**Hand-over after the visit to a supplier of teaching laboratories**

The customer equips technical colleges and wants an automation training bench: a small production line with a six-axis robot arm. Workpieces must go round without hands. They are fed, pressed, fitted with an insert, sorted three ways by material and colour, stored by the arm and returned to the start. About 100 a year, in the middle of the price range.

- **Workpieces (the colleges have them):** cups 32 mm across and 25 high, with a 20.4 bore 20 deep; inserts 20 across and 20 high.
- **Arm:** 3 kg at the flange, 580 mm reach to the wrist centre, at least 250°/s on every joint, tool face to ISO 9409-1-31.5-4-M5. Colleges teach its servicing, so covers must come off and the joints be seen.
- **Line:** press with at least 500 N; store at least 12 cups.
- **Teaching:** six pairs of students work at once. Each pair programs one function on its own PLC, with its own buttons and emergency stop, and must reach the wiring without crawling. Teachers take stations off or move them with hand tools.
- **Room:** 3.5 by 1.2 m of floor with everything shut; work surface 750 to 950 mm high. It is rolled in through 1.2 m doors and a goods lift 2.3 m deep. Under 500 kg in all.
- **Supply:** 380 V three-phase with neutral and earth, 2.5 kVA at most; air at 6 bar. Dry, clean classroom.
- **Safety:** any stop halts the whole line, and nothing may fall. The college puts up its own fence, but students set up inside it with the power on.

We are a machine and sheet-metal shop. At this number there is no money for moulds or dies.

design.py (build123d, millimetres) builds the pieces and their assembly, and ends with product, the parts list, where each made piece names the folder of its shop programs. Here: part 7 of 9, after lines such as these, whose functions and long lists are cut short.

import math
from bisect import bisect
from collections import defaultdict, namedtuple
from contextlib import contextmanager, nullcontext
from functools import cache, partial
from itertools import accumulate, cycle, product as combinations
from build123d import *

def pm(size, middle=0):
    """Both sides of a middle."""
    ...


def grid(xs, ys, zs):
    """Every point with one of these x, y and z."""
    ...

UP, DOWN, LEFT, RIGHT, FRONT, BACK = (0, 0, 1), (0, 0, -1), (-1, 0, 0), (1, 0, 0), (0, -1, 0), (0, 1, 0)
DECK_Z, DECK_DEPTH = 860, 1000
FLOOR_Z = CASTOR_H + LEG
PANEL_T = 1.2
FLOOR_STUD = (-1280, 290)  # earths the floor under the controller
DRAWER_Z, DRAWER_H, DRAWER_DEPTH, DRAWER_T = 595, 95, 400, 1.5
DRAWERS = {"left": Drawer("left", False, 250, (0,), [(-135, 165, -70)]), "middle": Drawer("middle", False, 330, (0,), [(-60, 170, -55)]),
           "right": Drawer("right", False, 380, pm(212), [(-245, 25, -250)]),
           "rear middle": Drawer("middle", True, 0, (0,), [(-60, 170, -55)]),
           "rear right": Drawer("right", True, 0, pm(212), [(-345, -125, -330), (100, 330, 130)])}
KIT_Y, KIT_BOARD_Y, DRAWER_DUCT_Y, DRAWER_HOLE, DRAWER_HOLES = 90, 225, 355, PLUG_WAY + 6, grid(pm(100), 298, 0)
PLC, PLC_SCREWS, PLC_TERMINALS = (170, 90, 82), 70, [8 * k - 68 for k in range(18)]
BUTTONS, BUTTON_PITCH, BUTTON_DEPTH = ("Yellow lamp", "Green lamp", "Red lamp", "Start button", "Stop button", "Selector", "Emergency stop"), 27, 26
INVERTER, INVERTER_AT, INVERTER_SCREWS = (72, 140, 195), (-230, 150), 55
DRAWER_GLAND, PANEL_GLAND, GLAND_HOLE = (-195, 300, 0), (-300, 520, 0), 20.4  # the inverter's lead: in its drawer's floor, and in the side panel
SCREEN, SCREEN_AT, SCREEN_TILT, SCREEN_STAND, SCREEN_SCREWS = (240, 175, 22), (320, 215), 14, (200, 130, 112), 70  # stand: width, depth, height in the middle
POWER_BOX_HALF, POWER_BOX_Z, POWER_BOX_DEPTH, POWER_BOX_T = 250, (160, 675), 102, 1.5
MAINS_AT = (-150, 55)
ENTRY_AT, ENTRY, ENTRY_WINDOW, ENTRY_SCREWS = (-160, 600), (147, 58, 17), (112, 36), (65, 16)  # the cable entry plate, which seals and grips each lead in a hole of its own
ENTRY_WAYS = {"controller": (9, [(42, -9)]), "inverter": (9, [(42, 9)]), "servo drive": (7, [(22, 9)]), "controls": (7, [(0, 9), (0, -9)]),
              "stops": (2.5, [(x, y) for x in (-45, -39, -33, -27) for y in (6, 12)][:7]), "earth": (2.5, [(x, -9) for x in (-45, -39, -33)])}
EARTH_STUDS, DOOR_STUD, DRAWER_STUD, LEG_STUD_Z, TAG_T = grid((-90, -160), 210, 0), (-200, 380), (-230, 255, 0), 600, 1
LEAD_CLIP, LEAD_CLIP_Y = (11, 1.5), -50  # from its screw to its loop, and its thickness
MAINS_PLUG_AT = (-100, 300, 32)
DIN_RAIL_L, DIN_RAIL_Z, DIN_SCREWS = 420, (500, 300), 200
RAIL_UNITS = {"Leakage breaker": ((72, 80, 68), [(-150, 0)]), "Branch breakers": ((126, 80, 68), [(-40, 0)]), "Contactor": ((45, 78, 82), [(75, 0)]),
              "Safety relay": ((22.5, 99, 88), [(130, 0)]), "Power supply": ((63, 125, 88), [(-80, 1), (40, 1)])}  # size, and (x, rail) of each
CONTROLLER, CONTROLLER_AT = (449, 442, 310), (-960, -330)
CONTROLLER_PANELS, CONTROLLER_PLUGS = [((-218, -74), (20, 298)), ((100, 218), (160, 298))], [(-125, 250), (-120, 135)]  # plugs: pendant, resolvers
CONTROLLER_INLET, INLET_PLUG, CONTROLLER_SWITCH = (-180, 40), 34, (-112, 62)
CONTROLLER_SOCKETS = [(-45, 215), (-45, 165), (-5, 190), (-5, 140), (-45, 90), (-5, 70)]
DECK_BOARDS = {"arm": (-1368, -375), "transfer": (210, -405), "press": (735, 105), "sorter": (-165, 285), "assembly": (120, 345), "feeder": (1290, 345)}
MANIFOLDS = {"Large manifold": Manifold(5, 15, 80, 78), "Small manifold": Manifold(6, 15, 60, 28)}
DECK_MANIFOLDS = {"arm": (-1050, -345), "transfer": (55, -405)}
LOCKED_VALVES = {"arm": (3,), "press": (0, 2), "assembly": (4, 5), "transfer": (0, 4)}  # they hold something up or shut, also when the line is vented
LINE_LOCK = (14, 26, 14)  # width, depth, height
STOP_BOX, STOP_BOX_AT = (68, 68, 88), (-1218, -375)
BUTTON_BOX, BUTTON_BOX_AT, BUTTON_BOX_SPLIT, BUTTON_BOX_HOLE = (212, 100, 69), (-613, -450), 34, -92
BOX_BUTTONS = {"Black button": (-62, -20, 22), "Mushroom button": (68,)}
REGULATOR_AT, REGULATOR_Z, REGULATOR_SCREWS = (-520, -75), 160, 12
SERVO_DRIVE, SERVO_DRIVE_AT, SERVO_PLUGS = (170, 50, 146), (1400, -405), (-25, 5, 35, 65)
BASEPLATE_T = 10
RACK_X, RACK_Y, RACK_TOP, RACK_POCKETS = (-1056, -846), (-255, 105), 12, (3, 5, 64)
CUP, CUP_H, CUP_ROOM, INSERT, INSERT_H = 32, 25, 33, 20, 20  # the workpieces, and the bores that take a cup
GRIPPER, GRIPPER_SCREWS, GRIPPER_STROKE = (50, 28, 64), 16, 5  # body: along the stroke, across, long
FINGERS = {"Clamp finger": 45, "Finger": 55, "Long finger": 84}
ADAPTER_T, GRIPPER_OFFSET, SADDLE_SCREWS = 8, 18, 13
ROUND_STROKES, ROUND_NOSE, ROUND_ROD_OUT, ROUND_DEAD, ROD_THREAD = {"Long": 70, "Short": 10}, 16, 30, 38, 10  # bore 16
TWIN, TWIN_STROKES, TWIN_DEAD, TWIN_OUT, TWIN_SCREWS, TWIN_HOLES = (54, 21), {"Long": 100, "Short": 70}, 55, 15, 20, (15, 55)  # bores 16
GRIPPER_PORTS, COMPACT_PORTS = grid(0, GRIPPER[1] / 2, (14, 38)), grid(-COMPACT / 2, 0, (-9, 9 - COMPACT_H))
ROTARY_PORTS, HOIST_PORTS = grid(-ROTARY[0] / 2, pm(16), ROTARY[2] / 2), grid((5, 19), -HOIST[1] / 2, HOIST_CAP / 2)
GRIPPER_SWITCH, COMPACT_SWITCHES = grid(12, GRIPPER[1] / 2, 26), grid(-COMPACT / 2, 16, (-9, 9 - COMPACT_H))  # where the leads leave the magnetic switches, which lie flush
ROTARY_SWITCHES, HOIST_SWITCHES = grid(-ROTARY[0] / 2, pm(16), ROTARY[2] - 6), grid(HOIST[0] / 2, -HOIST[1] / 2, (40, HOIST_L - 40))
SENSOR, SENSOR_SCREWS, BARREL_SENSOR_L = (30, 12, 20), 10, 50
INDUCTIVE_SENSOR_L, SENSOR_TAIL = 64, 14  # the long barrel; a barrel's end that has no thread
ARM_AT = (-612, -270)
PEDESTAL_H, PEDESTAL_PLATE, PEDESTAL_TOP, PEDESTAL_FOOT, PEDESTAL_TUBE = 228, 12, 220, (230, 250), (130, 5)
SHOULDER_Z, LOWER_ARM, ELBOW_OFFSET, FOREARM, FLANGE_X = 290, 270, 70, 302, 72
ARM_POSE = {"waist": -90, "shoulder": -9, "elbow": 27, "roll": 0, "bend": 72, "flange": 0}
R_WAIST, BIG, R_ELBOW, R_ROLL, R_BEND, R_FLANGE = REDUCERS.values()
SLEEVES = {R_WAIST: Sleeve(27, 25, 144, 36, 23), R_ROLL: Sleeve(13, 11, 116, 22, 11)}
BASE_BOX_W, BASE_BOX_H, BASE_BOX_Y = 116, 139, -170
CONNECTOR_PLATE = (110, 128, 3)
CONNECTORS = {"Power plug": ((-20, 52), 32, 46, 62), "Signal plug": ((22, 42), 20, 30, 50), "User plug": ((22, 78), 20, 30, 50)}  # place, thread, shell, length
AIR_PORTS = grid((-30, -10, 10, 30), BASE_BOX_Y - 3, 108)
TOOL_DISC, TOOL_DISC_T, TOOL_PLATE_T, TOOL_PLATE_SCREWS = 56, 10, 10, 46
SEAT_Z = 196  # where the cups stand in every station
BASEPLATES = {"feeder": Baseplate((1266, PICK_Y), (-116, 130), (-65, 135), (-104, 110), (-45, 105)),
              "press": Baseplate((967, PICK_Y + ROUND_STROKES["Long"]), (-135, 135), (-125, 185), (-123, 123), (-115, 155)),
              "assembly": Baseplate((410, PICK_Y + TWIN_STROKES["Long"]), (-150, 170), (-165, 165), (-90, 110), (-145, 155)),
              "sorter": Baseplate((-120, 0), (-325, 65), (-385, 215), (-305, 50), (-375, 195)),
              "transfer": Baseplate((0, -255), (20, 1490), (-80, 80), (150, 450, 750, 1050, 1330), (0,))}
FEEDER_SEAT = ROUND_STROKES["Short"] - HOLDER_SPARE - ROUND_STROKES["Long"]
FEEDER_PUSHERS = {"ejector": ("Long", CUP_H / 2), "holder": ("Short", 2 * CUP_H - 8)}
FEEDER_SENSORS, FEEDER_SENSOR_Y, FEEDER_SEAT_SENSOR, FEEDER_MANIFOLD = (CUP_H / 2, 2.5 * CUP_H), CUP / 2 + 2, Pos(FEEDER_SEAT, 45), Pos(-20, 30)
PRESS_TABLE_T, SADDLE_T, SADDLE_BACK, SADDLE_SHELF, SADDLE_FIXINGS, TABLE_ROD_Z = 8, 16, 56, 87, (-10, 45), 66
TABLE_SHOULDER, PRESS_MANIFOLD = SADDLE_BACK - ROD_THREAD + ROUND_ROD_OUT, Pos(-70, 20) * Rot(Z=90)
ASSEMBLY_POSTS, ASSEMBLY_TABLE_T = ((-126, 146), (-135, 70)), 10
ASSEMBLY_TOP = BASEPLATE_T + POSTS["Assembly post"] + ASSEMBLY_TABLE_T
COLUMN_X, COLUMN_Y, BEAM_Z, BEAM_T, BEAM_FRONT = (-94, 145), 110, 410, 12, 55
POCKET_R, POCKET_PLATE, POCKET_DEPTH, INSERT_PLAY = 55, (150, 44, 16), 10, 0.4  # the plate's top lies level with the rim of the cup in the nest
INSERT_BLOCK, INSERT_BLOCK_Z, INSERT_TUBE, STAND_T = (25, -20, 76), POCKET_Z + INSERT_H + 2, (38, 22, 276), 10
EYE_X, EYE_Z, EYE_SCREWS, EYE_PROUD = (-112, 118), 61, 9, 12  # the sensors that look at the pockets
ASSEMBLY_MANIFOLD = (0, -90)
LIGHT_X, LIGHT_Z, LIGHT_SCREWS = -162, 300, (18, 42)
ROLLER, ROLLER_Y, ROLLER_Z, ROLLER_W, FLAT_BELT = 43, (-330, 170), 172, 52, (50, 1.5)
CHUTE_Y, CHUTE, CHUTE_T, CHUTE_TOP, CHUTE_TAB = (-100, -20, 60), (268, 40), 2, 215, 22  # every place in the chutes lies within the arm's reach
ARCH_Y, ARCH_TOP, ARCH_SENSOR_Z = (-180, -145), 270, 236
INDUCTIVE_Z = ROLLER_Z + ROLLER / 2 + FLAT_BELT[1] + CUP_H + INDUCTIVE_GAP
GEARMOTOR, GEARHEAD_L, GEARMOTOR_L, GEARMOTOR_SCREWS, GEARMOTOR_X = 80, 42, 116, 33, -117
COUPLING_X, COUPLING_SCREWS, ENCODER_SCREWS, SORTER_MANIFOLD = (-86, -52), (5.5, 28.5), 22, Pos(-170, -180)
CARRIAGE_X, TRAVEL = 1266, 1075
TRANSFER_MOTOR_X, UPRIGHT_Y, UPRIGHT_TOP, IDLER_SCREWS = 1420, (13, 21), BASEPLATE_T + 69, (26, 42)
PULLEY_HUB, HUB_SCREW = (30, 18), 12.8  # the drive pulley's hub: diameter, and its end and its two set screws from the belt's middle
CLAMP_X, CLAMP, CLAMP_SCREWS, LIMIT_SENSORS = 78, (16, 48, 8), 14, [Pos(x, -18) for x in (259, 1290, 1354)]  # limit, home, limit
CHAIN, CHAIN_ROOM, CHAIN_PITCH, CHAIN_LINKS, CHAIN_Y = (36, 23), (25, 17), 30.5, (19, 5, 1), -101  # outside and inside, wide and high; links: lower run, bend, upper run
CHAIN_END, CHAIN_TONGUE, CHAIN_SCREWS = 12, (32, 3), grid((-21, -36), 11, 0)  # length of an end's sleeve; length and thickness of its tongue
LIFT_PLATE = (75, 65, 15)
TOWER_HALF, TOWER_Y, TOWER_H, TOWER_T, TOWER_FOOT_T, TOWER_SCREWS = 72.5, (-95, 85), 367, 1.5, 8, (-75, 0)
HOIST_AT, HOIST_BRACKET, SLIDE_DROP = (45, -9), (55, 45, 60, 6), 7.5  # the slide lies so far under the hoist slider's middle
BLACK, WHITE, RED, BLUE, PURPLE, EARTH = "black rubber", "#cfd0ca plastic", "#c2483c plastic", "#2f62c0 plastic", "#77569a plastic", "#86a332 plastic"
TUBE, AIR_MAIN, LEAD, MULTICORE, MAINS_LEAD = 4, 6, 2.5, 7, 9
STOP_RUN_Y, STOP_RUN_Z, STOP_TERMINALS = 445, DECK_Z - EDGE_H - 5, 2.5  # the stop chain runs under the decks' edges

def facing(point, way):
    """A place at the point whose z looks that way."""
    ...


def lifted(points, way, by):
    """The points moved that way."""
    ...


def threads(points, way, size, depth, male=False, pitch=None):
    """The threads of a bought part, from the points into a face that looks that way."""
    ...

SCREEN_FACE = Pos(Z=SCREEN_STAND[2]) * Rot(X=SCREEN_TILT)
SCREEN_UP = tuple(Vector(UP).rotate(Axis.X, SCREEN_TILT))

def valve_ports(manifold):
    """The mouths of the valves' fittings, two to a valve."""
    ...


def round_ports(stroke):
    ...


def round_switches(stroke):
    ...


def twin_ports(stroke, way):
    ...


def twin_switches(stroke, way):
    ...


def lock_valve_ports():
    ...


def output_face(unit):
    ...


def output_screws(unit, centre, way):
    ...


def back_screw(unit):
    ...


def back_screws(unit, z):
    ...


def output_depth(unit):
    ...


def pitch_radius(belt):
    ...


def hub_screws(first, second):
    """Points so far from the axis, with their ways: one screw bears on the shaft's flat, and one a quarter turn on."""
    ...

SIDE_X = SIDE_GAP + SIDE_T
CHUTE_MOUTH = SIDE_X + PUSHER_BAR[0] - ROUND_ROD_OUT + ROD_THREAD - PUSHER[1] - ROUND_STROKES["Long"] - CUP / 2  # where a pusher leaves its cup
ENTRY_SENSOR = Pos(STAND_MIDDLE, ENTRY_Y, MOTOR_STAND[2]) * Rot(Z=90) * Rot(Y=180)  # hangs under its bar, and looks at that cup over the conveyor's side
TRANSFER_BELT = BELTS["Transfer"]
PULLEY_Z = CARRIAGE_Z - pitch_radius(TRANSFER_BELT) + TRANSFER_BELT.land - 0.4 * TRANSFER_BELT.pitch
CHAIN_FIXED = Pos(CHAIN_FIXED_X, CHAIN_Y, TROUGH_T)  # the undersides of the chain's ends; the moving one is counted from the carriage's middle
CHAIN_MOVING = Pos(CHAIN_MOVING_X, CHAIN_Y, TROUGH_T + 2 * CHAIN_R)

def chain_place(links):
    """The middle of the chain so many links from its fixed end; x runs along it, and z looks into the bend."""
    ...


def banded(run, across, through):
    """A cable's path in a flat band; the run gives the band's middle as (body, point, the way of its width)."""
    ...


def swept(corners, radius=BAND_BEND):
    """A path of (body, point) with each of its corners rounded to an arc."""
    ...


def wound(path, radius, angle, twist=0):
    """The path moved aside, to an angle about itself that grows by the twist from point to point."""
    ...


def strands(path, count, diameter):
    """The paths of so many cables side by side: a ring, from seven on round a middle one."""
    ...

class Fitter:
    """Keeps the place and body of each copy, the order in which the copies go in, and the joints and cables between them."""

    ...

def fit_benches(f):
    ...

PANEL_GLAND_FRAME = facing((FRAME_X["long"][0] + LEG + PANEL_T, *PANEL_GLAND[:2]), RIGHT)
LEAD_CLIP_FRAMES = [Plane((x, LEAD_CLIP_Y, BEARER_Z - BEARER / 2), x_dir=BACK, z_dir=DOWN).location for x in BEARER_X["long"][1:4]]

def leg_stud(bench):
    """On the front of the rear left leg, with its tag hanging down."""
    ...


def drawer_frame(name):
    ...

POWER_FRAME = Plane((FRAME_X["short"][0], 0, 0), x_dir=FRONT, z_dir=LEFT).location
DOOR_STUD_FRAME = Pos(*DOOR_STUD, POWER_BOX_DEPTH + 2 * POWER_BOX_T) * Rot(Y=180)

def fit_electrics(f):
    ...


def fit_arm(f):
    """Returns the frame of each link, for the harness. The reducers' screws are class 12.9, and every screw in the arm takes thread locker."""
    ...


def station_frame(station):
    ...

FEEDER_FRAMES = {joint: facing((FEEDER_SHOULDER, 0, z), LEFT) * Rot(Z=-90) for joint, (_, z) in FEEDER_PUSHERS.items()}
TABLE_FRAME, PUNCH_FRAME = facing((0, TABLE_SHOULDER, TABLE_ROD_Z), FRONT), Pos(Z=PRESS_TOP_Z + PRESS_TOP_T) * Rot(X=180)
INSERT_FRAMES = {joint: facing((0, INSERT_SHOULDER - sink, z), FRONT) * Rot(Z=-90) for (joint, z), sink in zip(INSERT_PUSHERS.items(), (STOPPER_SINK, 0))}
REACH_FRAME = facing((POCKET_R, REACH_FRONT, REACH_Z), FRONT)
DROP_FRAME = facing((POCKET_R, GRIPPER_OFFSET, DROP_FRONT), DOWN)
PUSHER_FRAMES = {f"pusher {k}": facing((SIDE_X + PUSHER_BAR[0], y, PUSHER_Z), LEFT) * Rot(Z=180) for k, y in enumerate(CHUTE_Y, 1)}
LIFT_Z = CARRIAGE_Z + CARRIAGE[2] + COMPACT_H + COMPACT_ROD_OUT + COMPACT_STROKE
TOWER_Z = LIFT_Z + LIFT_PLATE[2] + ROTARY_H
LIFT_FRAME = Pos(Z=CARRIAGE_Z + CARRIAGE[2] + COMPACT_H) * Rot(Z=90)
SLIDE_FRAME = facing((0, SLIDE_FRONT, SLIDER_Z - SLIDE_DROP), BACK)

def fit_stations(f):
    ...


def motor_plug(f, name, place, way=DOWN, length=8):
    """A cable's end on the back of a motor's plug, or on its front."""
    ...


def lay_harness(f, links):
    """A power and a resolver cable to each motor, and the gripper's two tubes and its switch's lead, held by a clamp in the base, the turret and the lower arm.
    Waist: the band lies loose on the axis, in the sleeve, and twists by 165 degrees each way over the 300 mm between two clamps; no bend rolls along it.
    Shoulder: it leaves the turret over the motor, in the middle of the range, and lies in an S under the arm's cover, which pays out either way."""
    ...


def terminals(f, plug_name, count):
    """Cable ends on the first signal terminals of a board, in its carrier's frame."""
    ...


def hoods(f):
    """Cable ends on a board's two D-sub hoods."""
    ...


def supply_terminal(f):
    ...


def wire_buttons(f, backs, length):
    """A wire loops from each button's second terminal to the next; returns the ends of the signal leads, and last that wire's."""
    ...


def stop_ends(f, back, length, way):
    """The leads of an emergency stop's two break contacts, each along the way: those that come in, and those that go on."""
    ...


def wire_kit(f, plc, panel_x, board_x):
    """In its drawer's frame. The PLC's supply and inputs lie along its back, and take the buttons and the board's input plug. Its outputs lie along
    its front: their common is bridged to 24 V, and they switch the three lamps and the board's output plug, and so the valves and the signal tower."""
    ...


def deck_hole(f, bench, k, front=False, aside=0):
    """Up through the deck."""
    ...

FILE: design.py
def wire_drawers(f):
    """Two D-sub cables and a 24 V lead from each kit to its station's board, hanging slack under the drawer; the bus and 24 V go from PLC to PLC."""
    kits = []
    for name, drawer in DRAWERS.items():
        with f.at(drawer_frame(name), f"{name} drawer"):
            kits += [wire_kit(f, *kit) for kit in drawer.kits]
    kits = dict(zip(("arm", "sorter", "transfer", "assembly", "feeder", "press"), kits))
    gap = lambda x: f.path((x, 0, DRAWER_Z - 45), (x, 0, DRAWER_Z - 10), (x, 0, DRAWER_Z + DRAWER_H + 5), (x, 0, DRAWER_Z + DRAWER_H + 35))  # between the front and the rear drawers
    trunks = {"arm": f.path((-930, -300, 525), (-940, 100, 560), (-975, 280, 700)) + deck_hole(f, "short", 0, aside=8) + f.path((-1020, 270, 895), (-1160, 150, 870), (-1270, -200, 870), (-1275, -315, 930), (-1325, -345, 985)),
              "sorter": f.path((160, -400, 470), (270, -300, 434), (290, -100, 470)) + gap(220) + f.path((60, 220, 780)) + deck_hole(f, "long", 0, aside=-9) + f.path((-60, 305, 930), (-120, 305, 985)),
              "transfer": f.path((800, -450, 440), (900, -350, 378), (1080, -350, 426), (1170, -340, 425), (1200, -320, 300), (1245, -280, 205), (1320, -200, 260), (1280, -50, 480)) + gap(1200) + f.path((1000, -90, 790), (700, -370, 790))
              + deck_hole(f, "long", 1, True) + f.path((620, -412, 890), (400, -412, 880), (320, -408, 940), (265, -402, 985)),
              "assembly": f.path((-70, 90, 500), (-40, 90, 380), (127, 60, 320), (230, 20, 400), (70, 0, 480)) + gap(10) + f.path((0, 230, 785)) + deck_hole(f, "long", 0, aside=9) + f.path((15, 330, 930), (75, 362, 985)),
              "feeder": f.path((990, 90, 500), (970, -20, 330), (1060, -90, 190), (1150, -60, 290), (1110, -10, 480)) + gap(1070) + f.path((1130, 230, 785)) + deck_hole(f, "long", 2) + f.path((1175, 335, 930), (1245, 362, 985)),
              "press": f.path((770, 90, 500), (810, 90, 370), (930, 60, 310), (900, 10, 400), (730, 0, 480)) + gap(690) + f.path((665, 230, 785)) + deck_hole(f, "long", 1) + f.path((680, 260, 930), (730, 170, 985))}
    for name, trunk in trunks.items():
        with f.at(Pos(*DECK_BOARDS[name], DECK_Z)):
            ends = hoods(f) + supply_terminal(f)
        for diameter, head, strand, tail in zip((MULTICORE, MULTICORE, TUBE), kits[name].hoods, strands(trunk, 3, MULTICORE), ends):
            f.cable(diameter, WHITE, head + strand + tail[::-1])
    chain = {("arm", "sorter"): [(-1265, -540, 708), (-1190, -400, 745), (-905, -330, 716), (-693, -330, 700), (-534, -330, 677), (-363, -330, 702), (-275, -335, 712), (-262, -480, 715), (-258, -670, 712), (-170, -690, 703)],
             ("sorter", "transfer"): [(-50, -680, 703), (100, -690, 700), (200, -600, 715), (280, -500, 745), (434, -500, 770), (530, -580, 735)],
             ("transfer", "feeder"): [(540, -580, 750), (540, -300, 770), (900, -200, 765), (900, -80, 765), (560, -20, 765), (620, 90, 765), (1000, 130, 770), (1290, 280, 740)],
             ("feeder", "press"): [(1200, 340, 725), (950, 340, 725)], ("press", "assembly"): [(700, 325, 725), (600, 140, 765), (480, 0, 775), (330, 10, 775), (300, 160, 760), (250, 325, 725)]}
    for (first, second), points in chain.items():
        f.loom(TUBE + 1, [PURPLE, BLACK], [kits[first].bus[1], kits[first].supply[1]], f.path(*points), [kits[second].bus[0], kits[second].supply[0]])
    with f.at(drawer_frame("right"), "right drawer"):
        screen = [tuple((Pos(*SCREEN_AT, DRAWER_T) * SCREEN_FACE * Pos(-SCREEN[0] / 2 + 10)).position)]
        f.cable(TUBE + 1, WHITE, kits["transfer"].spare + f.path((-220, 170, 105), (100, 170, 70), (190, 205, 70)) + f.stubs(screen, -Vector(SCREEN_UP))[0][::-1])
    return kits


def earth_tag(f, place, height):
    return ports(f, place, [(-16, 0, height + 2)], LEFT, length=10)[0]


def rail_terminal(f, name, side, across=0, copy=0, level=35):
    """In the power box's frame: a cable's end on the top or the underside of a unit."""
    (_, height, _), places = RAIL_UNITS[name]
    x, rail = places[copy]
    return f.stubs([(x + across, DIN_RAIL_Z[rail] + side * height / 2, level)], (0, side, 0), 22)[0]


def entry_ways(f, name):
    """In the power box's frame: out through the holes of the entry plate that are meant for these leads."""
    return [f.path(*grid(ENTRY_AT[0] + x, ENTRY_AT[1] + y, (12, 0, -ENTRY[2], -ENTRY[2] - 10))) for x, y in ENTRY_WAYS[name][1]]


def wire_stops(f, kits):
    """Two channels leave the safety relay, pass the break contacts of all ten stops, and come back to it. Its contacts feed the contactor's coil,
    the dump valve and the two stop inputs of the robot controller; no PLC lies in these circuits."""
    with f.at(POWER_FRAME):
        ends = [rail_terminal(f, "Safety relay", 1, across, level=level) for level in (48, 58, 68) for across in pm(6)] + [rail_terminal(f, "Safety relay", 1, level=68)]
        out = strands(f.path((100, 620, 80), (-130, 635, 80), (-188, 616, 55)), len(ends), LEAD)
        relay = [end + way + hole for end, way, hole in zip(ends, out, entry_ways(f, "stops"))]
    with f.at(Pos(*BUTTON_BOX_AT, DECK_Z)):
        x, = BOX_BUTTONS["Mushroom button"]
        button_box = stop_ends(f, (x, 0, BUTTON_BOX[2] - BUTTON_DEPTH), 12, f.path((x - 20, 32, 18), (-70, 32, 18), (BUTTON_BOX_HOLE + 1, 42, 22.5), (BUTTON_BOX_HOLE, 53, 22.5), (-135, 62, 20)))
    with f.at(Pos(*STOP_BOX_AT, DECK_Z)):
        stop_box = stop_ends(f, (0, 0, STOP_BOX[2] - BUTTON_DEPTH), 12, f.path((0, 10, 30), (0, 26, 25), (0, 42, 25), (25, 60, 20)))
    with f.at(Pos(*CONTROLLER_AT, FLOOR_Z + PANEL_T)):
        x, z = CONTROLLER_SOCKETS[4]
        controller = f.stubs(grid(pm(3, x), -8, z), FRONT, 25)
        x, z = CONTROLLER_SOCKETS[5]
        contacts = f.stubs(grid(pm(3, x), -8, pm(3, z)), FRONT, 25)  # of the stop buttons on the controller and its pendant
    with f.at(Pos(*REGULATOR_AT, DECK_Z)):
        dump_valve = f.stubs([(-20, -40, REGULATOR_Z - 14)], LEFT, 12)[0]

    def run(side, *stops):
        """Along the front or the rear, half way along the drawers' travel, so that a lead is as long as a drawer needs."""
        return f.path(*((kits[stop].stop[0][0][-1][1].X if stop in kits else stop, side * STOP_RUN_Y, STOP_RUN_Z) for stop in stops))
    to_inputs, to_contacts, from_contacts = strands(f.path((-1325, 150, 590), (-1290, -100, 420), (-1260, -350, 260), (-1150, -420, 205), (-1040, -410, 225)), 3, 3 * LEAD)
    rise = f.path((-1335, 190, 622), (-1315, 190, 740))
    hole, floor = deck_hole(f, "short", 0, aside=-18), DECK_Z + 8
    on_deck = hole + f.path((-1040, 300, DECK_Z + 28), (-1125, 220, floor), (-1125, -170, floor))
    up = rise + f.path((-1100, 290, 790)) + on_deck
    past_rack = f.path((-1060, -212, floor), (-850, -205, floor))
    hops = [to_contacts, from_contacts[::-1] + rise + f.path((-1300, -300, STOP_RUN_Z)) + run(-1, -1250, "arm"), run(-1, "arm", "sorter"), run(-1, "sorter", "transfer"),
            run(-1, "transfer") + run(1, "feeder"), run(1, "feeder", "press"), run(1, "press", "assembly"),
            run(1, "assembly", -900) + f.path((-985, 350, 785)) + on_deck + past_rack + f.path((-795, -250, floor), (-785, -365, floor + 6)),
            f.path((-815, -425, floor), (-1110, -425, floor), (-1145, -335, floor + 6)), up[::-1]]
    stops = [(None, relay[:2]), (contacts[:2], contacts[2:]), *(kits[name].stop for name in ("arm", "sorter", "transfer", "feeder", "press", "assembly")), button_box, stop_box, (relay[2:4], None)]
    for (_, leaving), hop, (coming, _) in zip(stops, hops, stops[1:]):
        f.loom(LEAD, [BLACK], leaving, hop, coming)
    f.loom(LEAD, [BLACK], relay[4:6], to_inputs, controller)
    f.cable(LEAD, BLACK, relay[6] + wound(up + past_rack, 4, 90) + f.path((-780, -170, floor + 2), (-640, -97, floor + 6), (-580, -106, DECK_Z + 100)) + dump_valve[::-1])


def wire_power(f, kits):
    """From the mains plug through the breakers to the controller, which stays alive in a stop and halts the arm by its own stop inputs, and through the contactor
    to the inverter and the servo drive. No mains lead lies in a drawer's way: the servo drive's is clipped under the deck, and the inverter's hangs under its drawer."""
    pole = partial(rail_terminal, f)

    floor = f.path(MAINS_PLUG_AT, (-150, 298, 30), (-260, 285, 6), (-414, 245, 6), (-517, 160, 6), (-584, -28, 6), (-720, -180, 6), (-810, -180, 6), (-900, 0, 6), (-1100, 130, 6), (-1390, 150, 8), (-1460, 150, 55))
    with f.at(POWER_FRAME):
        x, z = MAINS_AT
        inside = f.path((x, POWER_BOX_Z[0] - 30, z), (x, POWER_BOX_Z[0] + 25, z))
        f.cable(11, "#55585a plastic", floor + inside + pole("Leakage breaker", -1)[::-1])
        mains_earth, bonding = [earth_tag(f, Pos(point), POWER_BOX_T) for point in EARTH_STUDS]
        f.cable(LEAD, EARTH, floor + inside + f.path((x + 8, 205, 40)) + mains_earth[::-1])  # inside the lead's jacket as far as the gland
        f.cable(LEAD, EARTH, bonding + f.path((-215, 250, 30), (-180, 310, 60), (-150, 350, 85)) + earth_tag(f, DOOR_STUD_FRAME, POWER_BOX_T)[::-1])
        rising = strands(f.path((-228, 260, 12), (-230, 530, 20), (-208, 578, 34)), 3, LEAD)
        to_leg, to_floor, to_long_bench = [bonding + way + hole for way, hole in zip(rising, entry_ways(f, "earth"))]
        for first, second in ((("Leakage breaker", 1), ("Branch breakers", 1, -45)), (("Branch breakers", -1, -45), ("Power supply", 1)), (("Branch breakers", -1, 0), ("Power supply", 1, 0, 1)),
                              (("Branch breakers", -1, 45), ("Contactor", -1)), (("Power supply", 1, 20, 1), ("Safety relay", -1)), (("Safety relay", 1, -5), ("Contactor", 1, 15))):
            f.cable(TUBE, BLACK, pole(*first) + pole(*second)[::-1])
        drives = {"controller": pole("Branch breakers", -1, 22, 0, 56) + swept(f.path((-18, 434, 56), (-18, 404, 56), (38, 404, 56), (38, 591, 52), (-118, 591, 44), (-118, 591, 16)), 3 * MAINS_LEAD)[1:-1],
                  "inverter": pole("Contactor", 1, -15) + swept(f.path((60, 565, 35), (60, 609, 42), (-118, 609, 44), (-118, 609, 16)), 3 * MAINS_LEAD)[1:-1],
                  "servo drive": pole("Contactor", 1, 0, 0, 55) + swept(f.path((75, 565, 55), (75, 609, 60), (-138, 609, 60), (-138, 609, 16)), 3 * MAINS_LEAD)[1:-1]}
        drives = {name: way + entry_ways(f, name)[0] for name, way in drives.items()}
        controls = [pole("Safety relay", 1, 5) + f.path((95, 632, 55), (-125, 632, 55), (-157, 616, 40)), pole("Power supply", -1) + f.path((-140, 240, 25), (-215, 400, 30), (-212, 545, 55), (-172, 586, 48))]
        controls = [head + hole for head, hole in zip(controls, entry_ways(f, "controls"))]
    f.cable(LEAD, EARTH, to_leg + f.path((-1378, 225, 588), (-1380, 290, 560)) + earth_tag(f, leg_stud("short"), 0)[::-1])
    f.cable(LEAD, EARTH, to_floor + f.path((-1335, 220, 590), (-1330, 280, 520), (-1332, 290, 190)) + earth_tag(f, Pos(*FLOOR_STUD, FLOOR_Z), PANEL_T)[::-1])
    crossing = f.path((-890, 85, 692), (-830, 75, 712), (-740, 60, 704), (-655, 45, 702), (-630, 25, 620), (-628, 0, 450), (-600, 0, 310), (-496, 0, 257), (-419, 0, 333), (-425, 0, 481), (-385, 0, 595))
    beside = [(body, p + Vector(0, -7, 0)) for body, p in crossing]
    f.cable(LEAD, EARTH, to_long_bench + f.path((-1330, 185, 596), (-1250, 85, 630)) + beside + f.path((-362, 10, 615), (-335, 80, 605), (-325, 290, 560)) + earth_tag(f, leg_stud("long"), 0)[::-1])
    for way, end in zip(controls, (kits["arm"].spare, kits["arm"].supply[0])):
        f.cable(MULTICORE, BLACK, way + f.path((-1320, 180, 615), (-1235, 200, 690), (-1225, 110, 755), (-1280, 0, 740), (-1270, -380, 750), (-1250, -490, 720)) + end[::-1])
    with f.at(Pos(*CONTROLLER_AT, FLOOR_Z + PANEL_T)):
        mains, motors, pendant, resolvers = f.stubs([(CONTROLLER_INLET[0], 1 - INLET_PLUG, CONTROLLER_INLET[1])], FRONT, 14) + f.stubs([(-187, -30, 105)], DOWN, 25) + f.stubs([(x, -29, z) for x, z in CONTROLLER_PLUGS], FRONT, 20)
        data = f.stubs([(x, -8, z) for x, z in CONTROLLER_SOCKETS[:4]], FRONT, 20)
    f.cable(MAINS_LEAD, WHITE, drives["controller"] + f.path((-1335, 110, 588), (-1300, 0, 400), (-1280, -250, 190), (-1200, -385, 175)) + mains[::-1])
    with f.at(drawer_frame("middle"), "middle drawer"):
        x, y = INVERTER_AT
        inverter = f.stubs(grid((x - 18, x, x + 18), y + 25 - INVERTER[1] / 2, 125), FRONT, 42)
        f.cable(LEAD, EARTH, f.stubs([(x - 25, y + INVERTER[1] / 2, 20)], BACK, 10)[0] + earth_tag(f, Pos(DRAWER_STUD), DRAWER_T)[::-1])
        f.cable(TUBE + 1, WHITE, kits["sorter"].pulses + f.path((-10, 36, 114), (-150, 26, 116), (x + 12, 30, 124)) + inverter[1][::-1])  # run and speed, from the sorter's PLC
        gland = f.path(*grid(*DRAWER_GLAND[:2], (-60, -27, 9, 80)))
        past_inverter = f.path((-188, 280, 138), (x + 62, 200, 160), (x + 58, 70, 150))
    with f.at(PANEL_GLAND_FRAME):  # it is fixed half way along the drawer's travel, and its loop has 170 to spare with the drawer shut or out
        fixed = swept(f.path((90, 12, -44), (0, 0, -44), (0, 0, 27)), 3 * MAINS_LEAD) + f.path((0, 0, 40))
    slack = f.path((-366, -35, 615), (-348, -100, 580)) + fixed + f.path((-232, -300, 490), (-205, -335, 410), (-185, -390, 385), (-174, -435, 440))
    f.cable(MAINS_LEAD, "#8d908e plastic", drives["inverter"] + f.path((-1250, 100, 630)) + crossing + slack + gland + past_inverter + inverter[0][::-1])
    with f.at(station_frame("sorter")):
        conveyor = f.path((GEARMOTOR_X - GEARMOTOR_L + 8, -385, 170), (-245, -390, 160), (-255, -400, 110), (-235, -415, 30), (-150, -420, 5), (50, -420, 25))
    f.cable(MULTICORE, WHITE, conveyor + deck_hole(f, "long", 0, True)[::-1] + f.path((-90, -480, 775), (-135, -670, 755)) + inverter[2][::-1])
    with f.at(Pos(*SERVO_DRIVE_AT, DECK_Z)):
        pulses, brake, power, motor = f.stubs(grid(SERVO_PLUGS, 0, SERVO_DRIVE[2] + 18), UP, 25)
        down = f.path((72, -30, 205), (85, -34, 150), (40, -34, 115), (-76, -34, 67), (-200, -20, 35))
    to_servo = drives["servo drive"] + f.path((-1250, 114, 630)) + [(body, p + Vector(0, 10, 0)) for body, p in crossing] + f.path((-372, 8, 700), (-358, -15, 775))
    for place in LEAD_CLIP_FRAMES:
        with f.at(place):
            to_servo += f.path(*grid(LEAD_CLIP[0], (-25, 25), MULTICORE / 2 + LEAD_CLIP[1]))
    to_servo += f.path((900, -90, 797), (1050, -300, 795))
    with f.at(drawer_frame("right"), "right drawer"):
        from_plc = f.path((-150, 110, 135), (0, 190, 165))
    sources = [end + way + f.path((1080, -440, 785)) for end, way in zip((kits["transfer"].pulses, kits["transfer"].supply[1]), strands(from_plc, 2, MULTICORE))] + [to_servo]
    for diameter, end, way, source in zip((TUBE + 1, TUBE, MULTICORE), (pulses, brake, power), strands(down + deck_hole(f, "long", 2, True)[::-1], 3, MULTICORE), sources):
        f.cable(diameter, BLACK, end + way + source[::-1])
    with f.at(station_frame("transfer")):
        f.cable(MULTICORE, BLACK, motor_plug(f, "Medium motor", facing((TRANSFER_MOTOR_X, UPRIGHT_Y[1], PULLEY_Z), FRONT), DOWN, 20) + f.path((1480, 135, 75), (1485, 60, 120), (1480, -90, 200)) + motor[::-1])
    with f.at(Pos(*ARM_AT, DECK_Z + PEDESTAL_H)):
        power, signal, user = [f.stubs([(x, BASE_BOX_Y - CONNECTOR_PLATE[2] - length, z)], FRONT, 16)[0] for (x, z), _, _, length in CONNECTORS.values()]
    under_rack = f.path((-680, -362, 893), (-770, -335, 874), (-810, -200, 871), (-950, -50, 871), (-1100, 40, 871), (-1110, 200, 871), (-1040, 285, 900)) + deck_hole(f, "short", 0, aside=-8)[::-1]
    ways = strands(under_rack + f.path((-1030, 290, 650), (-1200, 200, 540), (-1270, -150, 500)), 3, 9)
    f.cable(13, BLACK, power + f.path((-606, -530, 1095), (-580, -470, 1020), (-590, -395, 945)) + ways[0] + f.path((-1290, -300, 380), (-1260, -345, 215), (-1185, -360, 190)) + motors[::-1])
    f.cable(MULTICORE, BLUE, signal + f.path((-560, -505, 1095), (-545, -420, 1000), (-575, -380, 925)) + ways[1] + f.path((-1240, -380, 400), (-1220, -410, 235), (-1130, -410, 245)) + resolvers[::-1])
    f.cable(MULTICORE, WHITE, user + f.path((-548, -520, 1135), (-545, -480, 1045), (-562, -400, 970), (-600, -372, 915)) + ways[2] + f.path((-1280, -385, 290), (-1230, -425, 218), (-1090, -420, 250), (-985, -385, 290)) + data[3][::-1])
    with f.at(drawer_frame("left"), "left drawer"):
        x, y, _ = DRAWER_HOLES[0]
        column = DRAWERS["left"].kits[0][0] + PLC_TERMINALS[4]
        plc = f.stubs(grid(column, pm(PLC[1] / 2 - 8, KIT_Y), DRAWER_T + PLC[2] - 10), UP, 18)  # the PLC's outputs to the controller, and its inputs from it
        plc[0] += f.path((column - 8, KIT_Y, 108), (column - 14, KIT_Y + 45, 108))
        down = f.path((-190, 170, 90), (-215, 230, 55), (-180, 292, 45), (x - 8, y, 14), (x, y, -25))
    f.loom(AIR_MAIN, [WHITE], plc, down + f.path((-1165, -400, 480), (-1190, -420, 370), (-1225, -430, 240), (-1150, -435, 235), (-1059, -410, 303)), [data[0], data[2]])
    coils = [Vector(-850, -200, 467 + 1.1 * k) + Vector(105 - k % 3 * 8, 0).rotate(Axis.Z, 60 * k - 30) for k in range(42)]
    f.cable(8, "#8c1f18 plastic", pendant + f.path((-1032, -405, 340), (-887, -410, 279), (-770, -400, 336), (-740, -362, 470), *coils))  # the teach pendant's cable lies coiled; the pendant is put away


def valves(f, name, place, locked=()):
    """The tube ends on each valve of a manifold, or on its lock, the ends of its air main, and the end of its cable."""
    manifold = MANIFOLDS[name]
    mouths = [(x, y, z + LINE_LOCK[2] * (k // 2 in locked)) for k, (x, y, z) in enumerate(valve_ports(manifold))]
    with f.at(place):
        ends, half = f.stubs(mouths, UP, 22), manifold.valves * manifold.pitch / 2
        mains = [f.stubs([(way[0] * half, 15, 5)], way, 25)[0] for way in (LEFT, RIGHT)]
        return [ends[k:k + 2] for k in range(0, len(ends), 2)], mains, f.stubs([(-half + manifold.pitch / 2, manifold.depth / 2, manifold.height - 9)], BACK)[0]


def ports(f, place, points, way, body=None, length=18):
    with f.at(place, body):
        return f.stubs(points, way, length)


def round_ends(f, place, size):
    """The ends of a round cylinder's tubes, and of its switches' leads."""
    return ports(f, place, round_ports(ROUND_STROKES[size]), BACK), ports(f, place, round_switches(ROUND_STROKES[size]), BACK, length=24)

def twin_ends(f, place, size, way, body=None):
    return [ports(f, place, points(TWIN_STROKES[size], way), way, body) for points in (twin_ports, twin_switches)]


def gripper_ends(f, place, body, length=18):
    return [ports(f, place, points, BACK, body, length) for points in (GRIPPER_PORTS, GRIPPER_SWITCH)]


def compact_ends(f, place):
    return [ports(f, place, points, LEFT) for points in (COMPACT_PORTS, COMPACT_SWITCHES)]


def rotary_ends(f, place, body=None, length=18):
    return [ports(f, place, points, LEFT, body, length) for points in (ROTARY_PORTS, ROTARY_SWITCHES)]


def beside(switches, trunk):
    """The leads of a cylinder's switches, back along the trunk of its two tubes."""
    return [end + wound(trunk, 3.5, 90 + 180 * k)[::-1] for k, end in enumerate(switches)]


def gathered(leads, lane):
    """The leads, run on side by side."""
    return [lead + way for lead, way in zip(leads, strands(lane, len(leads), LEAD))]


def pipe(f, valve, trunk, ends, switches=()):
    """Two tubes from a valve to a cylinder; returns its switches' leads, as far as the manifold."""
    f.loom(TUBE, [RED, BLUE], valve, trunk, ends)
    return beside(switches, trunk)


def wire_station(f, name, sensors, *outputs):
    """The lead of each sensor and magnetic switch to an input of the station's board; the cables of valves and lamps to its outputs."""
    frame, f.frame = f.frame, Pos(*DECK_BOARDS[name], DECK_Z)
    inputs, driven = terminals(f, "Input plug", len(sensors)), terminals(f, "Output plug", len(outputs))
    f.frame = frame
    for diameter, finish, ways, ends in ((LEAD, BLACK, sensors, inputs), (TUBE + 1, WHITE, outputs[:1], driven), (TUBE, BLACK, outputs[1:], driven[1:])):
        for way, end in zip(ways, ends):
            f.cable(diameter, finish, way + end[::-1])


def pipe_feeder(f):
    pairs, mains, cable = valves(f, "Small manifold", Pos(Z=BASEPLATE_T) * FEEDER_MANIFOLD)
    switches = []
    for valve, (joint, (size, z)) in zip(pairs[-2:], FEEDER_PUSHERS.items()):
        switches += pipe(f, valve, f.path((25, 30, 95 + z), (90, 50, 100 + z), (105 + z / 3, 68, 170 + z)), *round_ends(f, Pos(Z=SEAT_Z) * FEEDER_FRAMES[joint], size))
    sensors = f.stubs(grid(0, FEEDER_SENSOR_Y + BARREL_SENSOR_L, [SEAT_Z + z for z in FEEDER_SENSORS]), BACK, 30) + ports(f, Pos(Z=SEAT_Z) * FEEDER_SEAT_SENSOR, [(0, SENSOR[1] / 2, 10)], BACK, length=50)
    wire_station(f, "feeder", gathered(sensors, f.path((-15, 128, 170), (-25, 165, 70))) + gathered(switches, f.path((5, 85, 80), (-10, 165, 62))), cable + f.path((-20, 140, 35), (45, 185, 55)))
    return mains


def pipe_press(f):
    pairs, mains, cable = valves(f, "Small manifold", Pos(Z=BASEPLATE_T) * PRESS_MANIFOLD, LOCKED_VALVES["press"])
    switches = pipe(f, pairs[0], f.path((-62, -35, 105), (-35, -44, 122)), *gripper_ends(f, Pos(0, -ROUND_STROKES["Long"], SADDLE_SHELF + ADAPTER_T), "press table", 8))
    switches += pipe(f, pairs[2], f.path((-95, 5, 120), (-126, 0, 220), (-126, 0, 300), (-90, 0, 335)), *compact_ends(f, PUNCH_FRAME))
    switches += pipe(f, pairs[5], f.path((-60, 65, 105), (-28, 120, 130)), *round_ends(f, TABLE_FRAME, "Long"))
    wire_station(f, "press", gathered(switches, f.path((-110, -20, 90), (-150, -55, 70), (-205, -108, 62))), cable + f.path((-150, -60, 40), (-185, -110, 55)))
    return mains


def pipe_assembly(f):
    pairs, mains, cable = valves(f, "Small manifold", Pos(*ASSEMBLY_MANIFOLD, ASSEMBLY_TOP - ASSEMBLY_TABLE_T) * Rot(X=180), LOCKED_VALVES["assembly"])
    back = lambda x, z: f.path((x / 3, -70, 65), (x, 40, 65), (x, 135, 130), (x, 140, z))
    switches = pipe(f, pairs[0], f.path((-52, -125, 85), (-70, -162, 125), (-72, -150, 180), (-70, -55, 181)), *rotary_ends(f, Pos(Z=ASSEMBLY_TOP), length=7))
    for valve, x, place, count in zip(pairs[1:], (-10, 10), INSERT_FRAMES.values(), (2, 1)):  # the holder reports only that it is out
        ends, leads = round_ends(f, Pos(-POCKET_R, 0, INSERT_BLOCK_Z) * place, "Short")
        z = INSERT_BLOCK_Z + place.position.Z
        switches += pipe(f, valve, back(x, 205) + f.path((x + 20, 95, z), (x + 24, 76, z)), ends, leads[:count])
    with f.at(body="reach"):
        to_drop, to_gripper = f.path((140, 25, 505)), f.path((135, -15, 440), (95, -45, 392))
    switches += pipe(f, pairs[3], back(70, 370) + f.path((112, 142, 420)), *twin_ends(f, REACH_FRAME, "Long", RIGHT))
    switches += pipe(f, pairs[4], back(92, 390) + f.path((125, 130, 460), (145, 80, 498)) + to_drop, *twin_ends(f, DROP_FRAME, "Short", RIGHT, "reach"))
    switches += pipe(f, pairs[5], back(112, 390) + f.path((135, 135, 445), (155, 60, 478)) + to_gripper, *gripper_ends(f, DROP_FRAME * Pos(0, GRIPPER_OFFSET, TWIN_OUT + ADAPTER_T), "drop"))
    left, right = [f.stubs([(x + way[0] * (BARREL_SENSOR_L - EYE_PROUD), 0, ASSEMBLY_TOP + EYE_Z)], way)[0] for x, way in zip(EYE_X, (LEFT, RIGHT))]
    light = f.stubs([(LIGHT_X, COLUMN_Y, LIGHT_Z - 12)], DOWN, 30)[0]
    eyes = [left + f.path((-185, 20, 190), (-305, 80, 70)), right + f.path((182, -30, 190), (172, -165, 120), (0, -170, 100), (-150, -150, 115), (-295, 60, 65))]
    wire_station(f, "assembly", eyes + gathered(switches, f.path((-70, -85, 45), (-170, -50, 40), (-300, 55, 62))),
                 cable + f.path((-90, -160, 122), (-150, -160, 102), (-180, -100, 80), (-245, 70, 60)), light + f.path((-175, 90, 150), (-250, 85, 75)))
    return mains


def pipe_sorter(f):
    pairs, mains, cable = valves(f, "Large manifold", Pos(Z=BASEPLATE_T) * SORTER_MANIFOLD)
    switches = []
    for k, (valve, y, place) in enumerate(zip(pairs[2:], CHUTE_Y, PUSHER_FRAMES.values())):
        switches += pipe(f, valve, f.path((-115, -185 + 10 * k, 135), (-50, -180 + 10 * k, 70), (70, -170 + 10 * k, 70), (140 - 10 * k, y - 50, 140), (130, y - 22, 205), (130, y - 14, 255)), *round_ends(f, place, "Long"))
    tails = zip(ARCH_Y, (INDUCTIVE_Z + INDUCTIVE_SENSOR_L, ARCH_SENSOR_Z + BARREL_SENSOR_L))
    arches = [f.stubs([(0, y, z)], UP, 14)[0] + f.path((25, y, 310), (72, y - 10, 255), (103, -200, 175)) for y, z in tails]
    encoder = f.stubs([(SIDE_X + 25, ROLLER_Y[0] + 19, ROLLER_Z)], BACK)[0] + f.path((80, -250, 140))
    entry = ports(f, ENTRY_SENSOR, [(0, SENSOR[1] / 2, 10)], BACK)[0] + f.path((-135, -245, 180), (-80, -220, 100), (40, -215, 95))
    along = f.path((84, -200, 100), (55, -130, 30), (50, 150, 20), (-30, 225, 30), (-90, 250, 55))
    wire_station(f, "sorter", gathered(arches + [encoder, entry], along) + gathered(switches, f.path((-105, -120, 60), (-100, -60, 22), (-90, 200, 22), (-80, 245, 55))),
                 cable + f.path((-170, -60, 25), (-80, 200, 25), (-20, 245, 55)))
    return mains


def pipe_transfer(f):
    """Ten tubes and the leads of nine switches reach the carriage in the drag chain, side by side in three rows, and are tied to both its ends. Those for the slide and the gripper
    are tied to the hood half way along the hoist's stroke, and swing from there in a bow that is as long at the top as at the bottom."""
    x, y = (a - b for a, b in zip(DECK_MANIFOLDS["transfer"], BASEPLATES["transfer"].at))
    pairs, mains, cable = valves(f, "Large manifold", Pos(x, y), LOCKED_VALVES["transfer"])
    lower, bend, upper = CHAIN_LINKS
    with f.at(CHAIN_FIXED):
        chain = f.band(BACK, *(chain_place(k).position for k in (-1.5, 0, lower - 1, *(lower + step for step in range(bend + 1)))))
    with f.at(Pos(CARRIAGE_X), "transfer"):
        with f.at(CHAIN_MOVING):
            chain += f.band(BACK, *grid((-CHAIN_END, -CHAIN_END - CHAIN_TONGUE[0]), 0, CHAIN[1] / 2))
        tails = [f.path((34, -92, 110), (12, -70, 104)), f.path((20, -100, 128), (-60, -85, 175), (-98, -35, 190))]
        ends = [compact_ends(f, LIFT_FRAME), rotary_ends(f, Pos(Z=LIFT_Z + LIFT_PLATE[2]), "lift")]
        with f.at(Pos(Z=TOWER_Z), "swivel"):
            up = lambda y: f.path((28, y, -88), (-10, y, -45), (-72, y, 65), (-84, y, 170), (-80, y, 300))
            foot = Pos(*HOIST_AT, TOWER_FOOT_T)
            low, high = ports(f, foot, HOIST_SWITCHES, FRONT, length=10)
            tails.append(f.path((32, -124, -85), (22, -172, -45), (12, -170, 15), (2, -124, 42), (0, -100, 38), (20, -80, 32)))  # a bow with 50 to spare when the tower has swivelled
            ends.append((ports(f, foot, lock_valve_ports(), FRONT, length=12), [low, high + f.path((58, -48, 300), (58, -52, 70))]))
            tails.append(up(-112) + f.path((-50, -112, 365), (10, -118, 360), (10, -100, 331), (-15, -83, 327), (-52, -78, 290), (-56, -78, 235), (-56, -78, 180), (-56, -60, 165)))
            tails.append(up(-102) + f.path((-88, -85, 365), (-100, 20, 385), (-105, 140, 355), (-84, 90, 250), (-80, 75, 130), (-80, 98, 110)))
            with f.at(body="hoist"):
                tails[-2] += f.path((-56, 25, 305))
            with f.at(body="slide"):
                tails[-1] += f.path((-50, 245, 250))
            ends += [twin_ends(f, SLIDE_FRAME, "Long", LEFT, "hoist"), gripper_ends(f, SLIDE_FRAME * Pos(0, GRIPPER_OFFSET, TWIN_OUT + TWIN_STROKES["Long"] + ADAPTER_T), "slide")]
    lead_in = f.path((x + 20, y + 5, 170), (x + 50, y + 15, 175), (x + 62, y + 35, 100), (x + 80, y + 54, 45), (240, -96, 14), (700, -96, 12))
    tube_ends = [end + way[::-1] for (pair, _), tail in zip(ends, tails) for end, way in zip(pair, strands(tail, 2, TUBE))]
    rows = [(4.8 * k, z) for k in range(-2, 3) for z in (-3.5, 0.7)]
    for finish, head, strand, row, tail in zip(cycle((RED, BLUE)), sum(pairs, []), strands(lead_in, len(rows), TUBE), rows, tube_ends):
        f.cable(TUBE, finish, head + strand + banded(chain, *row) + tail[::-1])
    switches = [lead for (_, leads), tail in zip(ends, tails) for lead in beside(leads, tail)]
    switches = [lead + banded(chain, 2.7 * (k - 4), 4.2)[::-1] for k, lead in enumerate(switches)]
    switches = gathered(switches, f.path((700, -110, 16), (370, -112, 12), (310, -140, 35), (240, -170, 50)))
    lane = strands(f.path((200, -8, 18), (130, -8, 18), (30, -8, 17), (0, -40, 12), (15, -88, 15), (85, -105, 20), (120, -160, 50)), 3, LEAD)
    limits = [ports(f, Pos(Z=BASEPLATE_T) * place, [(-SENSOR[0] / 2, 3, 5)], LEFT, length=8)[0] + f.path((place.position.X - 34, -8, 14)) for place in LIMIT_SENSORS]
    wire_station(f, "transfer", [head + way for head, way in zip(limits, lane)] + switches, cable + f.path((62, -92, 66), (116, -102, 66), (140, -160, 62), (200, -175, 55)))
    return mains


def pipe_arm_bench(f):
    with f.at(Pos(Z=DECK_Z)):
        x, y = DECK_MANIFOLDS["arm"]
        pairs, mains, cable = valves(f, "Large manifold", Pos(x, y), LOCKED_VALVES["arm"])
        fittings = ports(f, Pos(*ARM_AT, PEDESTAL_H), lifted(AIR_PORTS[:2], FRONT, 16), FRONT)
        pipe(f, pairs[3], f.path((x + 5, y - 15, 150), (x - 39, y - 35, 166), (x - 76, y - 45, 120), (x - 45, y - 65, 50), (x + 60, y - 75, 12), (-770, -400, 14), (-720, -388, 28), (-520, -388, 28), (-479, -400, 70), (-463, -450, 130),
                                 (-482, -510, 201), (-551, -535, 267), (-610, -515, 325)), fittings)
        with f.at(Pos(BUTTON_BOX_AT)):
            tails = wire_buttons(f, grid(BOX_BUTTONS["Black button"], 0, BUTTON_BOX[2] - BUTTON_DEPTH), 15)
            out = f.path((-82, 25, 18), (BUTTON_BOX_HOLE, 42, 17.5), (BUTTON_BOX_HOLE - 1, 53, 17.5), (-135, 56, 14), (-200, 22, 8), (-250, 18, 6), (-740, 18, 6), (-800, 35, 45))
        wire_station(f, "arm", gathered(tails, out), cable + f.path((-1200, -285, 20), (-1275, -325, 25), (-1300, -385, 60)))
    return mains


def pipe_stations(f):
    """The air main runs from the service unit to the arm's manifold, and from station to station."""
    mains = {"arm": pipe_arm_bench(f)}
    for name, lay in (("sorter", pipe_sorter), ("transfer", pipe_transfer), ("assembly", pipe_assembly), ("press", pipe_press), ("feeder", pipe_feeder)):
        with f.at(station_frame(name)):
            mains[name] = lay(f)
    with f.at(Pos(Z=DECK_Z)):
        inlet, outlet = [f.stubs([(REGULATOR_AT[0] + 34 * way[0], REGULATOR_AT[1] - 40, REGULATOR_Z)], way, 14)[0] for way in (RIGHT, LEFT)]
        outlet += f.path((-578, -100, 110))
        f.cable(8, "#c0522c plastic", inlet + f.path((-455, -90, 110), (-470, 60, 8), (-510, 380, 20), (-520, 435, 64), (-528, 495, 64), (-535, 522, 10), (-540, 520, -124), (-598, 515, -295), (-666, 500, -446), (-617, 480, -706), (-678, 470, -811), (-900, 460, -855)))
        for first, points, second in ((outlet, [(-640, -90, 20), (-780, -150, 22), (-830, -300, 22)], mains["arm"][1]), (outlet, [(-540, -140, 60), (-460, -165, 25)], mains["sorter"][0]),
                                      (mains["sorter"][1], [(-80, -200, 22), (-15, -330, 8)], mains["transfer"][0]), (mains["transfer"][1], [(115, -345, 50), (10, -310, 40), (10, -120, 8), (300, 45, 60)], mains["assembly"][0]),
                                      (mains["assembly"][1], [(600, 30, 90), (850, 30, 20), (888, 70, 16)], mains["press"][0]), (mains["press"][1], [(900, 400, 25), (1110, 400, 25), (1128, 200, 60)], mains["feeder"][0])):
            f.cable(AIR_MAIN, BLUE, first + f.path(*points) + second[::-1])


# ---------------------------------------------------------------- Materials and finishes
PROFILE, BAR, SHEET, CASTING = "aluminium 6063-T6", "aluminium 6061-T6", "aluminium 5052-H32", "aluminium A356"
ANODISED, GREY, DARK_GREY, ORANGE, ARM_WHITE = "anodised aluminium", "#b4bcbe paint", "#6f7678 paint", "#d88a0c paint", "#c9d0cd paint"


def made(folder, material, finish=ANODISED, **more):
    return {"folder": folder, "material": material, "finish": finish, **more}


def bought(name, material, finish, grams=0, tapped=(), **more):
    return {"bought": name, "material": material, "finish": finish, **{key: value for key, value in dict(grams=grams, threads=tapped).items() if value}, **more}


CASTOR = "braked swivel castor, wheel 75, threaded stem M10, 100 kg"


def duct(length):
    return bought(f"slotted wiring duct 40 x 55, cut to {length}", "PVC", "#8c8f8e plastic", round(0.24 * length))


def duct_lid(length):
    return bought(f"lid for wiring duct 40, cut to {length}", "PVC", "#8c8f8e plastic", round(0.09 * length))


DRAWER_SLIDE, TOUCHSCREEN = "telescopic ball slide 45 x 390, three rails, with end stops and a catch, 45 kg", "touchscreen 7 inch, 24 V 7 W"
ROBOT_CONTROLLER = "robot controller 230 V 1 kW, with two-channel contacts of its own and its pendant's stop button, and an enabling switch on the pendant"  # six servo drives, computer, safety board with its motor contactors, and main switch
REGULATOR = "air service unit"  # filter, regulator set to 5 bar, gauge and 24 V soft-start and dump valve
BUTTON_ENCLOSURE, SERVO_AMPLIFIER = "enclosure for four buttons", "servo drive 230 V 200 W, 1.6 A, 4.8 A peak"


def panel_button(name, colour):
    return bought(name, "PC", f"{colour} plastic", 0, threads([(0, 0, 0)], UP, 12, 10, True))


AIR_GRIPPER = "finger air cylinder (parallel gripper), bore 20, stroke 10, 42 N at 5 bar, with a magnetic switch"
COMPACT_CYLINDER = "short-stroke air cylinder, bore 40, stroke 20, 630 N at 5 bar, with magnetic switches"
ROTARY_ACTUATOR = "rotary air actuator with table and stop screws, rack and pinion, 1.8 N m at 5 bar, with magnetic switches"
SWIVEL_ACTUATOR = "rotary air actuator with table and two hydraulic shock absorbers of 1 J, rack and pinion, 1.8 N m at 5 bar, with magnetic switches"  # the tower brings 0.35 J
RODLESS_CYLINDER = "guided rodless air cylinder, bore 16, stroke 280, 100 N at 5 bar, with magnetic switches"


def round_cylinder(stroke, tapped):
    return bought(f"pencil air cylinder, bore 16, stroke {stroke}, with magnetic switches", "stainless steel", "stainless steel", 0, tapped)


def twin_cylinder(stroke, tapped=()):
    return bought(f"twin-rod air cylinder, bore 16, stroke {stroke}, with magnetic switches", "aluminium", ANODISED, 0, tapped)


def motor_part(motor, material, finish, share):
    name = f"AC servo motor {motor.watts} W, {motor.frame} square, {'hollow ' * bool(motor.bore)}shaft {motor.shaft}, with oil seal, 24 V brake and resolver"
    return bought(name, material, finish, round(motor.grams * share))


def reducer_part(unit, material, finish, share=0, tapped=()):
    return bought(f"strain wave reducer, unit {unit.size}, {unit.ratio} to 1, {unit.rated} N m, {'high-torque type, ' * (unit is R_ELBOW)}{'hollow, ' * (unit in SLEEVES)}with crossed roller bearing", material, finish, round(unit.grams * share), tapped)


def reducer_housing(unit):
    tapped = threads(back_screws(unit, -unit.rear), DOWN, back_screw(unit), 2 * back_screw(unit) + 1) if unit.back_circle else ()
    return reducer_part(unit, "alloy steel", "blackened steel" if unit is R_FLANGE else "grey steel", 0.55, tapped)


def reducer_output(unit):
    share = 0.2 if unit in SLEEVES else 0.3  # less if it is hollow
    return reducer_part(unit, "bearing steel", "bright steel", share, threads(output_screws(unit, (0, 0, output_face(unit)), UP), UP, unit.out_screw, output_depth(unit)))


def bearing_ring(sizes):
    bore, outside, width = sizes
    return bought(f"ball bearing {bore} x {outside} x {width}, shielded", "bearing steel", "ground steel", round((outside ** 2 - bore ** 2) * width / 450) * (bore > 20))


def pulley(belt):
    rim = pitch_radius(belt) - belt.land
    return bought(f"timing pulley {belt.form}, {belt.teeth} teeth, {belt.width} mm belt, bore {belt.bore}", "aluminium 6061", "aluminium", round(rim ** 2 / 12), threads([(rim, 0, 0)], RIGHT, 3, rim - belt.bore / 2))


def hub_pulley(belt):
    radius = PULLEY_HUB[0] / 2
    tapped = [thread for point, way in hub_screws(radius, radius) for thread in threads([point], way, 4, radius - belt.bore / 2)]
    return bought(f"timing pulley {belt.form}, {belt.teeth} teeth, {belt.width} mm belt, bore {belt.bore}, with a hub for two M4 set screws", "aluminium 6061", "aluminium", 26, tapped)


def toothed_belt(belt):
    length = 2 * belt.centres + belt.teeth * belt.pitch
    return bought(f"timing belt {belt.form}, {belt.width} wide, endless, {length} long", "rubber", "black rubber", round(length * belt.width * belt.pitch / 1400), flexible=True)


def plug(name, male):
    thread = CONNECTORS[name][1]
    tapped = threads([(0, 0, -1)], UP, thread, 11, True, 1.5) if male else threads([(0, 0, 4)], UP, thread, 4, False, 1.5)
    kind = {"Power plug": "motor power, 24 poles", "Signal plug": "resolver bus, 8 poles", "User plug": "user signals, 10 poles"}[name]
    return bought(f"keyed round connector M{thread}, {kind}" if male else f"lock nut M{thread} x 1.5", "zinc", "nickel", 4 * thread if male else 6, tapped)


def standoff(length):
    return bought(f"hexagon standoff M3 x {length}, male and female", "brass", "nickel", round(length / 5), threads([(0, 0, 0)], UP, 3, 3, True) + threads([(0, 0, length)], UP, 3, 7))


TABLE_GUIDE, ROUND_GUIDE = "linear guide, rail 15 x 158, with one block", "linear guide, supported round rail 20 x 1235, ends tapped M8, with two open ball bush blocks"
DRAG_CHAIN = f"drag chain 17 x 25, radius 48, {sum(CHAIN_LINKS)} links of {CHAIN_PITCH} that open, with two end brackets"
SIGNAL_TOWER, ENCODER = "signal tower 24 V 3 W, three LED tiers, on a pole", "hollow shaft encoder 24 V, 500 lines, with clamp hub"
CONVEYOR_MOTOR, IDLER = "three-phase gear motor 380 V 25 W, 10 to 1, 130 rpm", f"toothed idler pulley, 5 mm pitch, {TRANSFER_BELT.teeth} teeth, on a ball bearing stud"


if __name__ == "__main__":
    f = Fitter()
    fit_benches(f)
    fit_stations(f)
    links = fit_arm(f)
    fit_electrics(f)
    lay_harness(f, links)
    kits = wire_drawers(f)
    wire_power(f, kits)
    wire_stops(f, kits)
    pipe_stations(f)


    def fingers(name, opening):
        return {f"{name} finger {k}": opening for k in (1, 2)}


    def arm(x, y, z):
        """The arm's joints with its finger tips at this place over the deck, the gripper plumb and its fingers across the line."""
        hand = FLANGE_X + TOOL_DISC_T + TOOL_PLATE_T + GRIPPER[2] + 1 + FINGERS["Finger"]
        out, up = math.dist((x, y), ARM_AT), z + hand - PEDESTAL_H - SHOULDER_Z
        span, upper = math.hypot(out, up), math.hypot(FOREARM, ELBOW_OFFSET)
        corner = lambda a, b, opposite: math.degrees(math.acos((a * a + b * b - opposite * opposite) / (2 * a * b)))
        waist = round(math.degrees(math.atan2(y - ARM_AT[1], x - ARM_AT[0])), 1)
        shoulder = round(math.degrees(math.atan2(out, up)) - corner(LOWER_ARM, span, upper) - ARM_POSE["shoulder"], 1)
        elbow = round(math.degrees(math.atan2(FOREARM, -ELBOW_OFFSET)) - corner(LOWER_ARM, upper, span) - ARM_POSE["elbow"], 1)
        return {"waist": waist, "shoulder": shoulder, "elbow": elbow, "bend": round(-shoulder - elbow, 1), "flange": waist}


    mouth = BASEPLATES["sorter"].at[0] + CHUTE_MOUTH, CHUTE_Y[0]
    shelf = sum(RACK_X) / 2, sum(RACK_Y) / 2
    grip = CUP_H - 10  # from a cup's foot to the arm's finger tips


    f.after("drop", fingers("assembly", GRIPPER_STROKE))
    f.after("hoist", {"transfer": FEEDER_SEAT, **fingers("transfer", GRIPPER_STROKE)})

    def copies(name, piece):
        return [Part(piece.wrapped.Moved(place.wrapped)) for place in f.places[name]]
